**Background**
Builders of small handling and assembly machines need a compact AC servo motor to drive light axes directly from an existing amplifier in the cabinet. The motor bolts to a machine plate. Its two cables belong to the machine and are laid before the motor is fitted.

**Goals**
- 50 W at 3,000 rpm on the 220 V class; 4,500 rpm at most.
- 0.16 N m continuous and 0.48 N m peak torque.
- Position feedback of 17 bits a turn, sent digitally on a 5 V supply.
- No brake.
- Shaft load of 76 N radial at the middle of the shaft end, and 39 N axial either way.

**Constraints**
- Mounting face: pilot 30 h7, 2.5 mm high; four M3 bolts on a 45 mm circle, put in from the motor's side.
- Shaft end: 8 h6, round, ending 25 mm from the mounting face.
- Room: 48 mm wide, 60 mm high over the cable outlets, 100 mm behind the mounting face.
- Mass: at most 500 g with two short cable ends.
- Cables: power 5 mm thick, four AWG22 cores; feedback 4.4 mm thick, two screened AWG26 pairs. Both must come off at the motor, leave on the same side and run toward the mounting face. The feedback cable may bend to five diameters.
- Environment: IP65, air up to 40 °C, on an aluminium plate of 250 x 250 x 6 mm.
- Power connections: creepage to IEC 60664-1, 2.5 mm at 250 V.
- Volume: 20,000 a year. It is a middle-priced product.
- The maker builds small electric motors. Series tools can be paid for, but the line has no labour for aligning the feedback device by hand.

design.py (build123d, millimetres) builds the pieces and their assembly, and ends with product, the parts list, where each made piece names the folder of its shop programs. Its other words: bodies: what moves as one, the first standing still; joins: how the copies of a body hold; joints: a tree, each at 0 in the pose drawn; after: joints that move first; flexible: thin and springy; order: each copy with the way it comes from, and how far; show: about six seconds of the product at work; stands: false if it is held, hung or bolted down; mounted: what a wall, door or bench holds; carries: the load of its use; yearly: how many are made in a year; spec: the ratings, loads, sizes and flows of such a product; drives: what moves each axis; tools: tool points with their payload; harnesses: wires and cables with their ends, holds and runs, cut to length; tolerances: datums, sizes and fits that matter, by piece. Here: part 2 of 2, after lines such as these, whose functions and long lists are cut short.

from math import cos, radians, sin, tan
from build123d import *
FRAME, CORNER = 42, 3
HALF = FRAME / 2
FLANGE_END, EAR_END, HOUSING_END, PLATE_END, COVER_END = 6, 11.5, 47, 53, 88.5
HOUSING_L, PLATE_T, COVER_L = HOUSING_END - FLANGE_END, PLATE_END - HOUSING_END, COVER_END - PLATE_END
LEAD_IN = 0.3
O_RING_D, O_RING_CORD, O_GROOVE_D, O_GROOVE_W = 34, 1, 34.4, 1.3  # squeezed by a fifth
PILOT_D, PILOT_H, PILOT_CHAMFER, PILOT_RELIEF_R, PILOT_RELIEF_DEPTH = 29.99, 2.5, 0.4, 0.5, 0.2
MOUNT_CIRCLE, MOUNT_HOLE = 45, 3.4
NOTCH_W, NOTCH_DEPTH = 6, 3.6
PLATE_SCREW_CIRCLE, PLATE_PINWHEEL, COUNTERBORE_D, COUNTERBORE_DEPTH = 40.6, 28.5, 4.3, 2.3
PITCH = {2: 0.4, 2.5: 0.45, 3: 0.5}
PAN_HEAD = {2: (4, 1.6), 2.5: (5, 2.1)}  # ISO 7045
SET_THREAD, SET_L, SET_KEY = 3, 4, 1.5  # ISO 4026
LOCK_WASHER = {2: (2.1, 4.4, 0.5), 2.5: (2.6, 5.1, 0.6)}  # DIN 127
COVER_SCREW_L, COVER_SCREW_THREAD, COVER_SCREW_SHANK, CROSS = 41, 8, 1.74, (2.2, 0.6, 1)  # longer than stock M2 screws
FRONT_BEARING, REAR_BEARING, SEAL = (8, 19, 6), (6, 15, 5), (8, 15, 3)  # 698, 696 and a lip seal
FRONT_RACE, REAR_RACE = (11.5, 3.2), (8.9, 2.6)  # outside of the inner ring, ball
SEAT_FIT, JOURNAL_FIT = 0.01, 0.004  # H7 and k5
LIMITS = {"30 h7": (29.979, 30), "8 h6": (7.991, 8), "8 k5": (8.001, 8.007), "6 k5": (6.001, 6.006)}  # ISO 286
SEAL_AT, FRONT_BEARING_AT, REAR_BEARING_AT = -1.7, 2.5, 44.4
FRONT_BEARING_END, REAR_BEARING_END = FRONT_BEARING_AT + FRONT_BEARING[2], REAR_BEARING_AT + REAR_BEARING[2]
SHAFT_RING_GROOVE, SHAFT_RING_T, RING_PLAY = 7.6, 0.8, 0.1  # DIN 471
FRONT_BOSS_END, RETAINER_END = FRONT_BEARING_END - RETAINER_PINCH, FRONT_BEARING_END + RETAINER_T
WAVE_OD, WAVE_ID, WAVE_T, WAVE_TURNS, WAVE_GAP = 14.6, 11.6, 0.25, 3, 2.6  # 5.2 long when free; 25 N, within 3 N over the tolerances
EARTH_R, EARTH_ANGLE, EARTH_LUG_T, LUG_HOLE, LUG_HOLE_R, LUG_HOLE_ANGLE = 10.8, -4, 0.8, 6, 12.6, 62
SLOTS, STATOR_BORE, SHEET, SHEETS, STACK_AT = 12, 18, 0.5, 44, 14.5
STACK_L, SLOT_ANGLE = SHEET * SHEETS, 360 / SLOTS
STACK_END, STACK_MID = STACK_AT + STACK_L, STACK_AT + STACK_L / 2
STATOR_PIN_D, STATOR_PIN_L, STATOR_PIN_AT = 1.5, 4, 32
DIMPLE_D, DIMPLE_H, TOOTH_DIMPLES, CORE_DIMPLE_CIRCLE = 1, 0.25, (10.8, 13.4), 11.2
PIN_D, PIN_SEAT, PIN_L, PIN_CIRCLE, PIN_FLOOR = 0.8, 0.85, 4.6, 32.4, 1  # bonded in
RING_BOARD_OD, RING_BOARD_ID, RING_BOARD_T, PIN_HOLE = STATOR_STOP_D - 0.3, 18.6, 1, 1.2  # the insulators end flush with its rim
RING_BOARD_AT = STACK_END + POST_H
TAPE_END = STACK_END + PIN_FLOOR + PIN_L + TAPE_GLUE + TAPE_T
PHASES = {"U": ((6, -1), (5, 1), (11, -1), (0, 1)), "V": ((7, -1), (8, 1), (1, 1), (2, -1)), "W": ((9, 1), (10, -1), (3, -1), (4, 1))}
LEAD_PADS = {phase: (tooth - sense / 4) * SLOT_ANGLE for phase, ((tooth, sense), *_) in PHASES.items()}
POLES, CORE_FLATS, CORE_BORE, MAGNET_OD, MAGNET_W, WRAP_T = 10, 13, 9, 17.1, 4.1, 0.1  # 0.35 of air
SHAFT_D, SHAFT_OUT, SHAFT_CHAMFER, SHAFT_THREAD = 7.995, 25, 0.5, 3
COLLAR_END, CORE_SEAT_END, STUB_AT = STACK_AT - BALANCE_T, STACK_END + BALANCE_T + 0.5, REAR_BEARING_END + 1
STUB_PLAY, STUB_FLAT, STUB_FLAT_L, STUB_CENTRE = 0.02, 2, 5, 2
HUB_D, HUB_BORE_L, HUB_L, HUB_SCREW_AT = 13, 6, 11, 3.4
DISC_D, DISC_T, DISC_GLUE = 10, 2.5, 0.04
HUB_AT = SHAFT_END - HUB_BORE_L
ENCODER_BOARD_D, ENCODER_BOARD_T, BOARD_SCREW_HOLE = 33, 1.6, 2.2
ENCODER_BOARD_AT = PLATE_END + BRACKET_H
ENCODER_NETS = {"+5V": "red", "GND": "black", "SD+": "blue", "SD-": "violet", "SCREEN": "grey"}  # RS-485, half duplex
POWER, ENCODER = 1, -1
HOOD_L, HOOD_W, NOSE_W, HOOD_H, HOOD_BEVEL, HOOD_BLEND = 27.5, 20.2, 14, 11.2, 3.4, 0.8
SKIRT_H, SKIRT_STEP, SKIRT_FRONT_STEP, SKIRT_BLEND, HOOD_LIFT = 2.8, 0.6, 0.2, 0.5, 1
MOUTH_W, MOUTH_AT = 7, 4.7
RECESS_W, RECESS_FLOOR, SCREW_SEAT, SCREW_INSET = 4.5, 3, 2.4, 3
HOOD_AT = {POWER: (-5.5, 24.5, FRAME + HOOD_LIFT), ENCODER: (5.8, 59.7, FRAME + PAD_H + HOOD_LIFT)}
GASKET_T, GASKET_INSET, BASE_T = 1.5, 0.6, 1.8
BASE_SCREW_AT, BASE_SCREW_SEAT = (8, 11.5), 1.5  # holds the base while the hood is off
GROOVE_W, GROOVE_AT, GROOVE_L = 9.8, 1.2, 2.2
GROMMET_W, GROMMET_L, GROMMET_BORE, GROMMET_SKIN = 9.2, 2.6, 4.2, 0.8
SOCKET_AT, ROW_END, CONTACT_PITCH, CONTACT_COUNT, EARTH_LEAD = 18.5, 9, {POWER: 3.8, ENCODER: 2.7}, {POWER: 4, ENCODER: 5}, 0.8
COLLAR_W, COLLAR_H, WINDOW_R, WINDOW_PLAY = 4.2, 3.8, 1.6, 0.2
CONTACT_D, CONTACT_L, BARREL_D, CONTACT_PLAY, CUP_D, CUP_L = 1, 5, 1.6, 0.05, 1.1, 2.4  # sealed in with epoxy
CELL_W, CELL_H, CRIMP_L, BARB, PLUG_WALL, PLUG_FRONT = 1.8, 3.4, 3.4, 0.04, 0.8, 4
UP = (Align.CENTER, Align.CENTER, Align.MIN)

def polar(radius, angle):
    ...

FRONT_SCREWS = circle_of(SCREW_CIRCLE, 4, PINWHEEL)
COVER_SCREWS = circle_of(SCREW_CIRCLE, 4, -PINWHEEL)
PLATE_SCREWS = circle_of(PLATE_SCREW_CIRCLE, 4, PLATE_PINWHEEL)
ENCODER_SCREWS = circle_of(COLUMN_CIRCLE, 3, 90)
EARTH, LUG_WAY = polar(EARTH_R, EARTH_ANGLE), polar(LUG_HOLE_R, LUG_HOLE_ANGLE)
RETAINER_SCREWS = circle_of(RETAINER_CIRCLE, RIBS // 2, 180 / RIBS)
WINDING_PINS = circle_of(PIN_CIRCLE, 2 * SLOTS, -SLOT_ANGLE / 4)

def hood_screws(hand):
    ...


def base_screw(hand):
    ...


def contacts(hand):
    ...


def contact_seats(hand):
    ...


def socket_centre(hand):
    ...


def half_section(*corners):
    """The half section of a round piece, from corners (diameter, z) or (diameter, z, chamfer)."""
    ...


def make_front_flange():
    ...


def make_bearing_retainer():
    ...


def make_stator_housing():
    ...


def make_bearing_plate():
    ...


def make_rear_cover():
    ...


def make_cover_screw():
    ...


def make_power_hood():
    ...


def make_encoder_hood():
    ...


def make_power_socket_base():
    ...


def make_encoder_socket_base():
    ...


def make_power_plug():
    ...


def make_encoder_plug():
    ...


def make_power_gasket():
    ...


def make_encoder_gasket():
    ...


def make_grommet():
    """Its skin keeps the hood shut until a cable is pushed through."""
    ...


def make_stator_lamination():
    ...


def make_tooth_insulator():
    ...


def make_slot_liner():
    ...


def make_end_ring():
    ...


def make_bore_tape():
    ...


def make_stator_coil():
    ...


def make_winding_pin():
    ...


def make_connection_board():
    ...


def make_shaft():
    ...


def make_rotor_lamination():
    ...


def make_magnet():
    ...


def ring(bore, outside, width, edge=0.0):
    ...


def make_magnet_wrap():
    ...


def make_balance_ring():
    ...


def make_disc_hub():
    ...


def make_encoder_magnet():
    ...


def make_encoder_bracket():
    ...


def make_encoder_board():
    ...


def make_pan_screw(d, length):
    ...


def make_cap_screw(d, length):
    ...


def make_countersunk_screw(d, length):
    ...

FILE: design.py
def make_set_screw():
    with BuildPart() as screw:
        revolve(half_section((0, -SET_L), (SET_THREAD, -SET_L, 0.12 * SET_THREAD), (SET_THREAD, 0), (0, 0)))
        with BuildSketch():
            RegularPolygon(SET_KEY / 2, 6, major_radius=False)
        extrude(amount=-SET_KEY, mode=Mode.SUBTRACT)
    return screw.part


def make_spring_pin():
    bore = 0.6 * STATOR_PIN_D
    with BuildPart() as pin:
        revolve(half_section((bore, 0), (STATOR_PIN_D, 0, 0.15), (STATOR_PIN_D, STATOR_PIN_L, 0.15), (bore, STATOR_PIN_L)))
        Box(0.2, STATOR_PIN_D, STATOR_PIN_L, align=(Align.CENTER, Align.MIN, Align.MIN), mode=Mode.SUBTRACT)
    return pin.part


def make_lock_washer(d):
    bore, outside, thick = LOCK_WASHER[d]
    with BuildPart() as washer:
        add(ring(bore, outside, thick))
        Box(outside, 0.2, thick, align=(Align.MIN, Align.CENTER, Align.MIN), mode=Mode.SUBTRACT)
    return washer.part


def make_inner_ring(size, race):
    (bore, outside, width), (shoulder, ball) = size, race
    with BuildPart() as inner:
        add(ring(bore, shoulder, width))
        with Locations((0, 0, width / 2)):
            Torus((bore + outside) / 4, ball / 2 + 0.02, mode=Mode.SUBTRACT)
    return inner.part


def make_outer_ring(size, race):
    """With its two shields and its balls."""
    (bore, outside, width), (shoulder, ball) = size, race
    lip, land, shield = shoulder + 0.5, bore + outside - shoulder, (width - ball) / 2 - 0.3
    with BuildPart() as outer:
        revolve(half_section((lip, 0), (outside, 0, LEAD_IN), (outside, width, LEAD_IN), (lip, width), (lip, width - shield),
                             (land, width - shield), (land, shield), (lip, shield)))
        with Locations((0, 0, width / 2)):
            Torus((bore + outside) / 4, ball / 2)
    return outer.part


def make_shaft_circlip(back=1.5, lug=2.8, eye=1.2):
    seat, gap = SHAFT_RING_GROOVE / 2, SHAFT_RING_GROOVE / 6
    with BuildPart() as clip:
        with BuildSketch():
            with Locations((-back / 4, 0)):
                Circle(seat + 0.75 * back)
            Circle(seat, mode=Mode.SUBTRACT)
            Rectangle(SHAFT_RING_GROOVE, gap + lug / 2, align=(Align.MIN, Align.CENTER), mode=Mode.SUBTRACT)
            y = (gap + lug) / 2
            x = ((seat + lug / 2 + 0.05) ** 2 - y ** 2) ** 0.5
            with Locations((x, y), (x, -y)):
                Circle(lug / 2)
                Circle(eye / 2, mode=Mode.SUBTRACT)
        extrude(amount=SHAFT_RING_T)
    return clip.part


def make_wave_spring():
    """Turns of three waves, crest to crest, each as a closed ring, and 0.2 longer than their gap"""
    swing, rise = (WAVE_GAP + 0.2 - (WAVE_TURNS + 1) * WAVE_T / 2) / WAVE_TURNS / 2, WAVE_T / 2
    with BuildPart() as turn:
        for start in range(0, 360, 120):
            for angle in range(start + 30, start + 151, 15):
                with BuildSketch(Plane.XZ.rotated((0, 0, angle))):
                    with Locations(((WAVE_OD + WAVE_ID) / 4, swing * cos(radians(3 * angle)))):
                        Rectangle(WAVE_OD - WAVE_ID, WAVE_T)
            loft()
        add(Pos(0, 0, -WAVE_GAP / 2) * ring(WAVE_ID, WAVE_OD, WAVE_GAP), mode=Mode.INTERSECT)
    with BuildPart() as spring:
        with Locations(*[Location((0, 0, (k - (WAVE_TURNS - 1) / 2) * (2 * swing + rise)), (0, 0, 60 * k)) for k in range(WAVE_TURNS)]):
            add(turn.part)
    return spring.part


def make_shaft_seal():
    """Its open side faces out of the motor, so that water and oil press the lip onto the shaft"""
    bore, outside, width = SEAL
    with BuildPart() as seal:
        revolve(half_section((bore + 0.8, width), (outside + 0.1, width), (outside + 0.1, 0, LEAD_IN), (outside - 2, 0), (outside - 2, width - 1),
                             (bore + 2.4, width - 1), (bore + 2, 0.3), (bore + 0.6, 0.3), (bore - 0.3, 1), (bore + 0.8, width - 1)))
    return seal.part


def make_o_ring():
    with BuildPart() as o_ring:
        Torus((O_RING_D + O_RING_CORD) / 2, O_RING_CORD / 2)
    return o_ring.part


def make_contact():
    with BuildPart() as contact:
        revolve(half_section((0, -0.4), (CUP_D, -0.4), (CUP_D, -CUP_L), (BARREL_D, -CUP_L), (BARREL_D, 0),
                             (CONTACT_D, 0), (CONTACT_D, CONTACT_L, LEAD_IN), (0, CONTACT_L)))
    return contact.part


def make_plug_contact():
    with BuildPart() as contact:
        Box(CELL_W + BARB, CELL_W, CELL_H, align=UP)
        Hole(CONTACT_D / 2)
        with BuildSketch(Plane.XZ.offset(CELL_W / 2)):
            with Locations((0, MOUTH_AT - BASE_T - PLUG_WALL)):
                Circle(BARREL_D / 2)
                Circle(CUP_D / 2, mode=Mode.SUBTRACT)
        extrude(amount=CRIMP_L - CELL_W / 2)
    return contact.part


# Places in the product: the shaft lies along y, with its output toward -y

MOTOR = Location(Plane((0, 0, HALF), x_dir=(-1, 0, 0), z_dir=(0, 1, 0)))
OVER = Rot(180, 0, 0)
TEETH = [k * SLOT_ANGLE for k in range(SLOTS)]


def at(station, spot=(0, 0), turn=0):
    return MOTOR * Pos(*spot, station) * Rot(0, 0, turn)


def in_hood(hand, z=0, spot=(0, 0)):
    return Pos(*HOOD_AT[hand]) * Pos(*spot, z)


def point(place):
    return [round(v, 2) for v in place.position]


if __name__ == "__main__":
    stator_lamination, rotor_lamination = make_stator_lamination(), make_rotor_lamination()
    insulator, liner, coil, winding_pin = make_tooth_insulator(), make_slot_liner(), make_stator_coil(), make_winding_pin()
    magnet, balance_ring, o_ring, grommet, contact = make_magnet(), make_balance_ring(), make_o_ring(), make_grommet(), make_contact()
    front_screw, plate_screw, cover_screw = make_pan_screw(2.5, 8), make_cap_screw(2, 8), make_cover_screw()
    encoder_screw, hood_screw, socket_screw = make_pan_screw(2, 20), make_pan_screw(2, 6), make_pan_screw(2, 5)
    retainer_screw, plug_contact = make_countersunk_screw(2, 6), make_plug_contact()
    large_washer, small_washer = make_lock_washer(2.5), make_lock_washer(2)
    large_t, small_t = LOCK_WASHER[2.5][2], LOCK_WASHER[2][2]
    assembly = Compound(children=[
        at(FLANGE_END) * make_stator_housing(),  # Stator housing-1
        at(0) * make_front_flange(),  # Front flange-1
        at(HOUSING_END) * make_bearing_plate(),  # Bearing plate-1
        at(PLATE_END) * make_rear_cover(),  # Rear cover-1
        *[at(z) * o_ring for z in (FLANGE_END + O_GROOVE_W / 2, HOUSING_END - O_GROOVE_W / 2, PLATE_END + O_GROOVE_W / 2)],  # O-ring
        *[at(NOTCH_DEPTH, spot) * OVER * large_washer for spot in FRONT_SCREWS],  # Front lock washer
        *[at(NOTCH_DEPTH - large_t, spot) * OVER * front_screw for spot in FRONT_SCREWS],  # Front screw
        *[at(PLATE_END - COUNTERBORE_DEPTH, spot) * plate_screw for spot in PLATE_SCREWS],  # Plate screw
        *[at(COVER_END, spot) * small_washer for spot in COVER_SCREWS],  # Cover lock washer
        *[at(COVER_END + small_t, spot) * cover_screw for spot in COVER_SCREWS],  # Cover screw
        at(PLATE_END + EARTH_LUG_T, EARTH) * large_washer,  # Earth lock washer-1
        at(PLATE_END + EARTH_LUG_T + large_t, EARTH) * make_pan_screw(2.5, 5),  # Earth screw-1
        Pos(0, STATOR_PIN_AT, FRAME - STATOR_PIN_L) * make_spring_pin(),  # Stator pin-1
        *[at(STACK_AT + k * SHEET, turn=tooth) * stator_lamination for tooth in TEETH for k in range(SHEETS)],  # Stator lamination
        *[place * insulator for tooth in TEETH for place in (at(STACK_AT, turn=tooth) * OVER, at(STACK_END, turn=tooth))],  # Tooth insulator
        *[at(STACK_MID, turn=tooth) * side * liner for tooth in TEETH for side in (OVER, Rot())],  # Slot liner
        *[at(STACK_MID, turn=tooth) * coil for tooth in TEETH],  # Stator coil
        *[at(STACK_END + PIN_FLOOR, spot) * winding_pin for spot in WINDING_PINS],  # Winding pin
        at(RING_BOARD_AT) * make_connection_board(),  # Connection board-1
        at(RETAINER_END) * make_end_ring(),  # End ring-1
        at(TAPE_END) * make_bore_tape(),  # Bore tape-1
        at(0) * make_shaft(),  # Shaft-1
        *[at(STACK_AT + k * SHEET) * rotor_lamination for k in range(SHEETS)],  # Rotor lamination
        *[at(STACK_AT, turn=k * 360 / POLES) * magnet for k in range(POLES)],  # Rotor magnet
        at(STACK_AT) * make_magnet_wrap(),  # Magnet wrap-1
        *[at(z) * balance_ring for z in (COLLAR_END, STACK_END + DIMPLE_H)],  # Balance ring
        at(SEAL_AT) * make_shaft_seal(),  # Shaft seal-1
        at(FRONT_BEARING_AT) * make_inner_ring(FRONT_BEARING, FRONT_RACE),  # Front bearing inner ring-1
        at(FRONT_BEARING_AT) * make_outer_ring(FRONT_BEARING, FRONT_RACE),  # Front bearing outer ring-1
        at(FRONT_BEARING_AT - SHAFT_RING_T) * make_shaft_circlip(),  # Shaft circlip-1
        at(FRONT_BEARING_END) * make_bearing_retainer(),  # Bearing retainer-1
        *[at(RETAINER_END, spot) * retainer_screw for spot in RETAINER_SCREWS],  # Retainer screw
        at(REAR_BEARING_AT) * make_inner_ring(REAR_BEARING, REAR_RACE),  # Rear bearing inner ring-1
        at(REAR_BEARING_AT) * make_outer_ring(REAR_BEARING, REAR_RACE),  # Rear bearing outer ring-1
        at(REAR_BEARING_END + WAVE_GAP / 2) * make_wave_spring(),  # Wave spring-1
        at(HUB_AT) * make_disc_hub(),  # Disc hub-1
        at(HUB_AT + HUB_L - DISC_T) * make_encoder_magnet(),  # Encoder magnet-1
        Pos(0, HUB_AT + HUB_SCREW_AT, HALF + STUB_FLAT + SET_L) * make_set_screw(),  # Hub screw-1
        at(PLATE_END) * make_encoder_bracket(),  # Encoder bracket-1
        at(ENCODER_BOARD_AT) * make_encoder_board(),  # Encoder board-1
        *[at(ENCODER_BOARD_AT + ENCODER_BOARD_T, spot) * small_washer for spot in ENCODER_SCREWS],  # Encoder lock washer
        *[at(ENCODER_BOARD_AT + ENCODER_BOARD_T + small_t, spot) * encoder_screw for spot in ENCODER_SCREWS],  # Encoder screw
        in_hood(POWER, -HOOD_LIFT) * make_power_gasket(),  # Power gasket-1
        in_hood(POWER) * make_power_socket_base(),  # Power socket base-1
        in_hood(POWER, BASE_T) * make_power_plug(),  # Power plug-1
        in_hood(POWER) * make_power_hood(),  # Power hood-1
        in_hood(ENCODER, -HOOD_LIFT) * make_encoder_gasket(),  # Encoder gasket-1
        in_hood(ENCODER) * make_encoder_socket_base(),  # Encoder socket base-1
        in_hood(ENCODER, BASE_T) * make_encoder_plug(),  # Encoder plug-1
        in_hood(ENCODER) * make_encoder_hood(),  # Encoder hood-1
        *[in_hood(hand, z, (x, y)) * contact for hand in (POWER, ENCODER) for x, y, z in contact_seats(hand)],  # Contact
        *[in_hood(hand, BASE_T + PLUG_WALL, spot) * plug_contact for hand in (POWER, ENCODER) for spot in contacts(hand)],  # Plug contact
        *[in_hood(hand, BASE_SCREW_SEAT, base_screw(hand)) * socket_screw for hand in (POWER, ENCODER)],  # Base screw
        *[in_hood(hand, 0, (0, GROOVE_AT + (GROOVE_L + GROMMET_L) / 2)) * Rot(90, 0, 0) * grommet for hand in (POWER, ENCODER)],  # Grommet
        *[in_hood(hand, SCREW_SEAT, spot) * hood_screw for hand in (POWER, ENCODER) for spot in hood_screws(hand)],  # Hood screw
    ])


FRONT, REAR, ABOVE, BELOW = [0, -1, 0], [0, 1, 0], [0, 0, 1], [0, 0, -1]


def copies(name, count, first=1):
    return [f"{name}-{first + k}" for k in range(count)]


def outward(angle):
    x, y = polar(1, angle)
    return [round(-x, 4), 0, round(y, 4)]


def put(names, way=None, travel=None, **more):
    return {"put": [names] if isinstance(names, str) else names, **({"from": way, "travel": travel} if way else {}), **more}


def tooth_copies(k):
    """Laminations, insulators, liners, pins and coil of tooth k."""
    pairs = [copies(name, 2, 2 * k + 1) for name in ("Tooth insulator", "Slot liner", "Winding pin")]
    return copies("Stator lamination", SHEETS, k * SHEETS + 1), *pairs, f"Stator coil-{k + 1}"


def interlocks(stack):
    return [[a, b, "press"] for a, b in zip(stack, stack[1:])]


def pack(name, stack):
    """A pack as it grows in the die's choke, one sheet a stroke; it leaves the press as one part."""
    return {"group": name, "steps": [put(stack[0]), *[put(sheet, REAR, 2) for sheet in stack[1:]]]}


def tooth_joins(k):
    stack, insulators, liners, pins, winding = tooth_copies(k)
    neighbour = tooth_copies((k + 1) % SLOTS)[0]
    return [*interlocks(stack),
            # a pulsed laser seam, 0.4 deep in the outer groove, joins the pack to the next and stops 2 short of each insulator;
            *[[stack[n], other, how] for n in (4, SHEETS // 2, -5) for other, how in ((neighbour[n], "weld"), ("Stator housing-1", "glue"))],
            # the impregnating varnish
            [insulators[0], stack[0], "glue"], [insulators[1], stack[-1], "glue"], *[[winding, liner, "glue"] for liner in liners],
            *[[pin, other, how] for pin in pins for other, how in ((insulators[1], "glue"), (winding, "solder"), ("Connection board-1", "solder"))]]


def tooth_steps(k):
    _, insulators, liners, pins, winding = tooth_copies(k)
    return {"group": f"tooth {k + 1}", "steps": [
        put(f"@pack {k + 1}"), put(insulators[0], FRONT, 5), put(insulators[1], REAR, 5), put(pins, REAR, 6),
        put(liners[0], outward(TEETH[k] - 90), 6), put(liners[1], outward(TEETH[k] + 90), 6), put(winding, in_place="wound")]}


def cups(hand):
    return {str(k + 1): point(in_hood(hand, z - CUP_L, (x, y))) for k, (x, y, z) in enumerate(contact_seats(hand))}


def inside(radius, angle, station):
    return point(at(station, polar(radius, angle)))


def sweep_round(radius, first, last, front, rear):
    """Points that lead a wire round the shaft, from one angle and station to another."""
    steps = abs(last - first) // 50 + 1
    return [inside(radius, first + (last - first) * k / steps, front + (rear - front) * k / steps) for k in range(steps + 1)]


def dab(phase, angle):
    """Silicone that holds a phase lead down on the connection board."""
    return {"by": "glue", "on": "Connection board-1", "at": inside(LANES[phase], angle, RING_BOARD_AT + RING_BOARD_T + 0.7),
            "along": outward(angle + 90), "after": "Base screw-1"}


def off_pad(phase, slope=35):
    """A phase lead is bent over at its pad, toward its last dab."""
    along, rise = polar(1, slope)
    x, _, z = outward(LEAD_PADS[phase] - 90)
    return [round(v, 3) for v in (along * x, rise, along * z)]


def fit(name, drawn, z):
    """The limits of an outside diameter, about its size as drawn."""
    return {"at": [drawn / 2, 0, z], "size": [round(limit - drawn, 3) for limit in LIMITS[name]]}


def made(name, material, finish, **more):
    return {name: {"folder": name.lower().replace(" ", "_"), "material": material, "finish": finish, **more}}


CORE, MAGNETS = copies("Rotor lamination", SHEETS), copies("Rotor magnet", POLES)
PINS, SOCKETS = [{POWER: copies(name, CONTACT_COUNT[POWER]), ENCODER: copies(name, CONTACT_COUNT[ENCODER], CONTACT_COUNT[POWER] + 1)}
                 for name in ("Contact", "Plug contact")]
LANES = {"U": 11.6, "V": 13, "W": 14.4}
SHAFT_TIP, SHAFT_MIDDLE = [0, -SHAFT_OUT, HALF], [0, -SHAFT_OUT / 2, HALF]

product = {
    "name": "AC servo motor, 50 W, 220 V, 3000 rpm",
    "yearly": 20000,
    "pieces": {
        **made("Stator housing", "aluminium A380", "black paint"),
        **made("Front flange", "aluminium A380", "aluminium"),
        **made("Bearing plate", "aluminium A380", "aluminium",
               threads=[{"male": False, "d": 2, "pitch": PITCH[2], "from": [x, y, PLATE_T], "to": [x, y, 0]} for x, y in COVER_SCREWS]),
        **made("Bearing retainer", "galvanised steel DX51D", "zinc steel"),
        **made("Rear cover", "aluminium A380", "black paint"),
        **made("Cover screw", "cold-heading steel C10C", "zinc steel",
               threads=[{"male": True, "d": 2, "pitch": PITCH[2], "from": [0, 0, -COVER_SCREW_L], "to": [0, 0, COVER_SCREW_THREAD - COVER_SCREW_L]}]),
        **made("Stator lamination", "electrical steel M400-50A", "steel"),
        **made("Tooth insulator", "PBT-GF30 V0", "#e6dfc8 plastic"),
        **made("Slot liner", "PET", "white plastic", flexible=True, set=True),
        **made("End ring", "PET", "white plastic"),
        **made("Winding pin", "brass C260", "tin"),
        **made("Connection board", "FR4", "green"),
        **made("Shaft", "steel C45", "steel"),
        **made("Rotor lamination", "electrical steel M400-50A", "steel"),
        **made("Balance ring", "brass C360", "brass"),
        **made("Disc hub", "brass C360", "brass"),
        **made("Encoder bracket", "PBT-GF30 V0", "black plastic"),
        **made("Encoder board", "FR4", "green"),
        **made("Power hood", "PBT-GF30 V0", "black plastic"),
        **made("Encoder hood", "PBT-GF30 V0", "black plastic"),
        **made("Power socket base", "PBT-GF30 V0", "black plastic"),
        **made("Encoder socket base", "PBT-GF30 V0", "black plastic"),
        **made("Power plug", "PBT-GF30 V0", "black plastic"),
        **made("Encoder plug", "PBT-GF30 V0", "black plastic"),
        **made("Power gasket", "foam", "black rubber"),  # both of closed-cell EPDM
        **made("Encoder gasket", "foam", "black rubber"),
        **made("Grommet", "rubber NBR", "black rubber"),
        **made("Stator coil", "copper", "copper", flexible=True),
        "Rotor magnet": {"bought": "NdFeB N48SH loaf magnet 22 x 5.2 x 2, nickel plated", "finish": "nickel", "grams": 1.5},
        "Magnet wrap": {"bought": "resin-impregnated glass banding tape 0.1", "finish": "#d9c68a plastic", "grams": 0.2},
        "Bore tape": {"bought": "self-adhesive polyester insulating tape 7 x 0.1", "material": "PET", "finish": "yellow plastic", "grams": 0.1, "flexible": True},
        "Front bearing inner ring": {"bought": "BEARING 698"},
        "Front bearing outer ring": {"bought": "BEARING 698"},
        "Rear bearing inner ring": {"bought": "BEARING 696"},
        "Rear bearing outer ring": {"bought": "BEARING 696"},
        "Shaft circlip": {"bought": "circlip DIN 471 8 x 0.8", "material": "spring steel", "finish": "blackened steel", "flexible": True},
        "Stator pin": {"bought": "slotted spring pin ISO 8752 1.5 x 4", "material": "spring steel", "finish": "blackened steel"},
        "Wave spring": {"bought": "crest-to-crest wave spring for a 15 bore, free length 5.2, 25 N at 2.6", "material": "spring steel", "finish": "blackened steel", "flexible": True},
        "Shaft seal": {"bought": "rotary shaft lip seal 8 x 15 x 3 NBR", "material": "rubber NBR", "finish": "black rubber", "grams": 1},
        "O-ring": {"bought": "ORING 34x1", "material": "rubber NBR"},
        "Encoder magnet": {"bought": "NdFeB N35SH disc magnet 10 x 2.5, magnetised across its diameter, nickel plated", "finish": "nickel", "grams": 1.5},
        "Contact": {"bought": "size 20 pin contact with solder cup, 250 V 5 A", "material": "brass C360", "finish": "gold", "grams": 0.06},
        "Plug contact": {"bought": "right-angle crimp socket contact for a 1 mm pin, AWG26 to 22, 250 V 3 A", "material": "phosphor bronze", "finish": "gold", "grams": 0.1},
        "Front screw": {"bought": "ISO7045 M2.5x8"},
        "Plate screw": {"bought": "ISO4762 M2x8"},
        "Earth screw": {"bought": "ISO7045 M2.5x5"},
        "Retainer screw": {"bought": "ISO10642 M2x6"},
        "Hub screw": {"bought": "ISO4026 M3x4"},
        "Base screw": {"bought": "ISO7045 M2x5"},
        "Encoder screw": {"bought": "ISO7045 M2x20"},
        "Hood screw": {"bought": "ISO7045 M2x6"},
        **{f"{place} lock washer": {"bought": f"split lock washer DIN 127 B {d}", "material": "spring steel", "finish": "zinc steel"}
           for place, d in (("Front", 2.5), ("Earth", 2.5), ("Cover", 2), ("Encoder", 2))},
    },
    "tolerances": {
        "Front flange": {"features": [fit("30 h7", PILOT_D, -PILOT_H / 2)]},
        "Shaft": {"features": [fit("8 h6", SHAFT_D, -SHAFT_OUT / 2),
                               fit("8 k5", FRONT_BEARING[0] + JOURNAL_FIT, (FRONT_BEARING_AT + FRONT_BEARING_END) / 2),
                               fit("6 k5", REAR_BEARING[0] + JOURNAL_FIT, (REAR_BEARING_AT + REAR_BEARING_END) / 2)]},
    },
    "bodies": {
        "stator": ["Stator housing-1"],
        "rotor": ["Shaft-1", *CORE, *MAGNETS, "Magnet wrap-1", *copies("Balance ring", 2), "Front bearing inner ring-1",
                  "Rear bearing inner ring-1", "Shaft circlip-1", "Disc hub-1", "Encoder magnet-1", "Hub screw-1"],
    },
    # glue: class F epoxy, but for the films, which are self-adhesive, and the varnish
    "joins": [
        *[join for k in range(SLOTS) for join in tooth_joins(k)],
        *interlocks(CORE),
        *[[piece, "Shaft-1", "press"] for piece in ("Front bearing inner ring-1", "Rear bearing inner ring-1")],
        *[[piece, "Shaft-1", "glue"] for piece in CORE + copies("Balance ring", 2)],
        *[[magnet, other, "glue"] for magnet in MAGNETS for other in (CORE[SHEETS // 2], "Magnet wrap-1")],
        ["Shaft seal-1", "Front flange-1", "press"],
        ["Stator pin-1", "Stator housing-1", "press"],
        ["End ring-1", "Bearing retainer-1", "glue"],
        ["Bore tape-1", "Connection board-1", "glue"],
        ["Encoder magnet-1", "Disc hub-1", "glue"],
        *[[pin, base, "glue"] for hand, base in ((POWER, "Power socket base-1"), (ENCODER, "Encoder socket base-1")) for pin in PINS[hand]],
        *[[socket, body, "press"] for hand, body in ((POWER, "Power plug-1"), (ENCODER, "Encoder plug-1")) for socket in SOCKETS[hand]],
    ],
    "joints": [{"name": "shaft", "type": "hinge", "on": "stator", "moves": "rotor", "at": [0, 0, HALF], "axis": FRONT}],
    # 0.18 N m/A at 0.9 A rated and 2.7 A peak; 4500 rpm at most
    "drives": [{"joint": "shaft", "by": ["Stator coil-1", "Rotor magnet-1"], "rated": 0.16, "peak": 0.48, "speed": 27000, "brake": False}],
    # Supply, all from the amplifier, which also holds the fuses and the stop circuit:
    #   U, V, W: 220 V class, 0.9 A, 2.7 A peak; power socket 2 to 4, motor lead, connection board, four coils a phase, star point
    #   earth: power socket 1, motor lead, earth screw in the bearing plate
    #   5 V, 150 mA at most, with the RS-485 pair and the screen: encoder socket 1 to 5, encoder lead, J1 of the encoder board
    "harnesses": [
        # The wires are soldered to their board and their loose pins on the bench. Once the stator is in, the pins go out through the window
        # and into their base; the wires are then glued down, each stretch too short to reach the shaft, before the rotor comes.
        {"name": "Motor lead", "after": "Connection board-1",
         "ends": {**{f"pin{k}": {"on": f"Contact-{k}", "by": "solder", "at": cup, "out": BELOW, "after": "@power socket"} for k, cup in cups(POWER).items()},
                  **{phase: {"board": "Connection board-1", "ref": f"W{k}", "out": off_pad(phase)} for k, phase in enumerate(PHASES, 1)},
                  "earth": {"on": "Earth screw-1", "by": "ring M2.5", "at": point(at(PLATE_END, EARTH)), "out": outward(EARTH_ANGLE + 119), "row": REAR,
                            "after": "Earth screw-1"}},
         "holds": {"U1": dab("U", 135), "V1": dab("V", 125), "V2": dab("V", 165), "W1": dab("W", 140), "W2": dab("W", 210)},
         "runs": [["pin1", 23, inside(14.5, 60, 44), inside(12.6, 66, 50), "earth"],
                  ["pin2", 18, inside(12.2, 90, 42.6), "U1", 10, "U"],
                  ["pin3", 13, "V1", 9, "V2", 11, "V"],
                  ["pin4", 13, "W1", 19, inside(LANES["W"], 175, 42.2), "W2", 12, "W"]],
         "wires": [["PE", "pin1.1", "earth.1", "AWG22 PTFE 600 V green-yellow"],
                   *[[phase, f"pin{k}.1", f"{phase}.1", f"AWG22 PTFE 600 V {colour}", 0.9] for k, (phase, colour) in enumerate(zip(PHASES, ("red", "white", "black")), 2)]]},
        # Soldered to its pins on the bench; J1 is plugged while the cover is held off.
        {"name": "Encoder lead", "after": "Encoder screw-1",
         "ends": {"board": {"board": "Encoder board-1", "ref": "J1"},
                  "socket": {"on": "Encoder socket base-1", "by": "solder", "at": point(in_hood(ENCODER, -COLLAR_H, socket_centre(ENCODER))),
                             "out": BELOW, "pins": cups(ENCODER)}},
         "runs": [{"via": ["board", 105, *sweep_round(11, -10, 290, 73, 82), inside(4, 30, 78), inside(12, 103, 78), "socket"], "cover": "twisted"}],
         "wires": [[net, f"board.{k}", f"socket.{k}", f"AWG28 PTFE {colour}", 0.15 if k < 3 else 0.03] for k, (net, colour) in enumerate(ENCODER_NETS.items(), 1)]},
    ],
    "order": [
        *[pack(f"pack {k + 1}", tooth_copies(k)[0]) for k in range(SLOTS)], pack("rotor core", CORE),
        *[tooth_steps(k) for k in range(SLOTS)],
        # a collet closes the teeth on a mandrel for welding; the stator is varnished under vacuum once its board is on
        {"group": "wound stator", "steps": [
            put("@tooth 1"), *[put(f"@tooth {k + 1}", REAR, 35) for k in range(1, SLOTS)], put("Connection board-1", REAR, 5), put("Bore tape-1", in_place="wound")]},
        {"group": "rotor", "steps": [
            put("Shaft-1"), put("Balance ring-1", REAR, 55), put("@rotor core", REAR, 55), put("Balance ring-2", REAR, 30),
            *[put(name, outward(k * 360 / POLES), 6) for k, name in enumerate(MAGNETS)], put("Magnet wrap-1", in_place="wound"),
            put("Bearing retainer-1", FRONT, 40), put(["Front bearing inner ring-1", "Front bearing outer ring-1"], FRONT, 40), put("Shaft circlip-1", FRONT, 30),
            put(["Rear bearing inner ring-1", "Rear bearing outer ring-1"], REAR, 20)]},
        # the retainer's screws stand outside the magnets, where a straight driver reaches them
        {"group": "front end", "steps": [
            put("Front flange-1"), put("Shaft seal-1", REAR, 15), put("O-ring-1", REAR, 8), put("@rotor", REAR, 40),
            put(copies("Retainer screw", 3), REAR, 60), put("End ring-1", REAR, 55)]},
        {"group": "power socket", "steps": [put("Power socket base-1"), put("Power gasket-1", BELOW, 6), put(PINS[POWER], BELOW, 12)]},

        {"group": "encoder socket", "steps": [put("Encoder socket base-1"), put("Encoder gasket-1", BELOW, 6), put(PINS[ENCODER], BELOW, 12)]},
        {"group": "power plug", "steps": [put("Power plug-1"), put(SOCKETS[POWER], FRONT, 8)]},
        {"group": "encoder plug", "steps": [put("Encoder plug-1"), put(SOCKETS[ENCODER], FRONT, 8)]},
        {"group": "rear end", "steps": [put("Bearing plate-1"), put("O-ring-2", FRONT, 6), put("O-ring-3", REAR, 6), put("Wave spring-1", FRONT, 10)]},
        {"group": "code wheel", "steps": [put("Disc hub-1"), put("Encoder magnet-1", REAR, 4)]},
        {"group": "cover", "steps": [
            put("Rear cover-1"), put("@encoder socket", ABOVE, 8), put("Base screw-2", ABOVE, 10), put("@encoder plug", ABOVE, 8),
            put("Grommet-2", ABOVE, 10), put("Encoder hood-1", ABOVE, 15), put(copies("Hood screw", 2, 3), ABOVE, 20)]},
        put("Stator housing-1"), put("Stator pin-1", ABOVE, 6), put("@wound stator", REAR, 40), put("@power socket", ABOVE, 8), put("Base screw-1", ABOVE, 10),
        put("@front end", FRONT, 60), put(copies("Front lock washer", 4), FRONT, 8), put(copies("Front screw", 4), FRONT, 15),
        put("@rear end", REAR, 25), put(copies("Plate screw", 4), REAR, 15), put("Earth lock washer-1", REAR, 8), put("Earth screw-1", REAR, 12),
        put("@code wheel", REAR, 12), put("Hub screw-1", ABOVE, 6),
        put("Encoder bracket-1", REAR, 20), put("Encoder board-1", REAR, 6), put(copies("Encoder lock washer", 3), REAR, 6), put(copies("Encoder screw", 3), REAR, 25),
        put("@cover", REAR, 40), put(copies("Cover lock washer", 4), REAR, 4), put(copies("Cover screw", 4), REAR, 45),
        put("@power plug", ABOVE, 8), put("Grommet-1", ABOVE, 10), put("Power hood-1", ABOVE, 15), put(copies("Hood screw", 2), ABOVE, 20),
    ],
    "show": [*[{"move": {"shaft": angle}, "seconds": 0.5} for angle in (90, 180, 270, 360)],
             {"move": {"shaft": 1800}, "seconds": 2, "steady": True}, {"move": {"shaft": 0}, "seconds": 2}],
    "tools": [{"on": "Shaft-1", "at": SHAFT_MIDDLE, "payload_kg": 7.7}],
    "carries": [{"on": ["Shaft-1"], "newtons": 76}],
    "stands": False,
    "mounted": ["Front flange-1"],
    "spec": {"size": [SHAFT_OUT + COVER_END + LOCK_WASHER[2][2] + PAN_HEAD[2][1], FRAME, HOOD_AT[ENCODER][2] + HOOD_H], "grams": 450,
             "mates": [["Front flange-1", f"PCD {MOUNT_CIRCLE}"]], "volts": 220, "watts": 50, "ip": 65,
             "loads": [{"on": "Shaft-1", "newtons": 76, "way": BELOW, "at": SHAFT_MIDDLE}, {"on": "Shaft-1", "newtons": 39, "way": REAR, "at": SHAFT_TIP},
                       {"joint": "shaft", "newton_metres": 0.48}]},
}
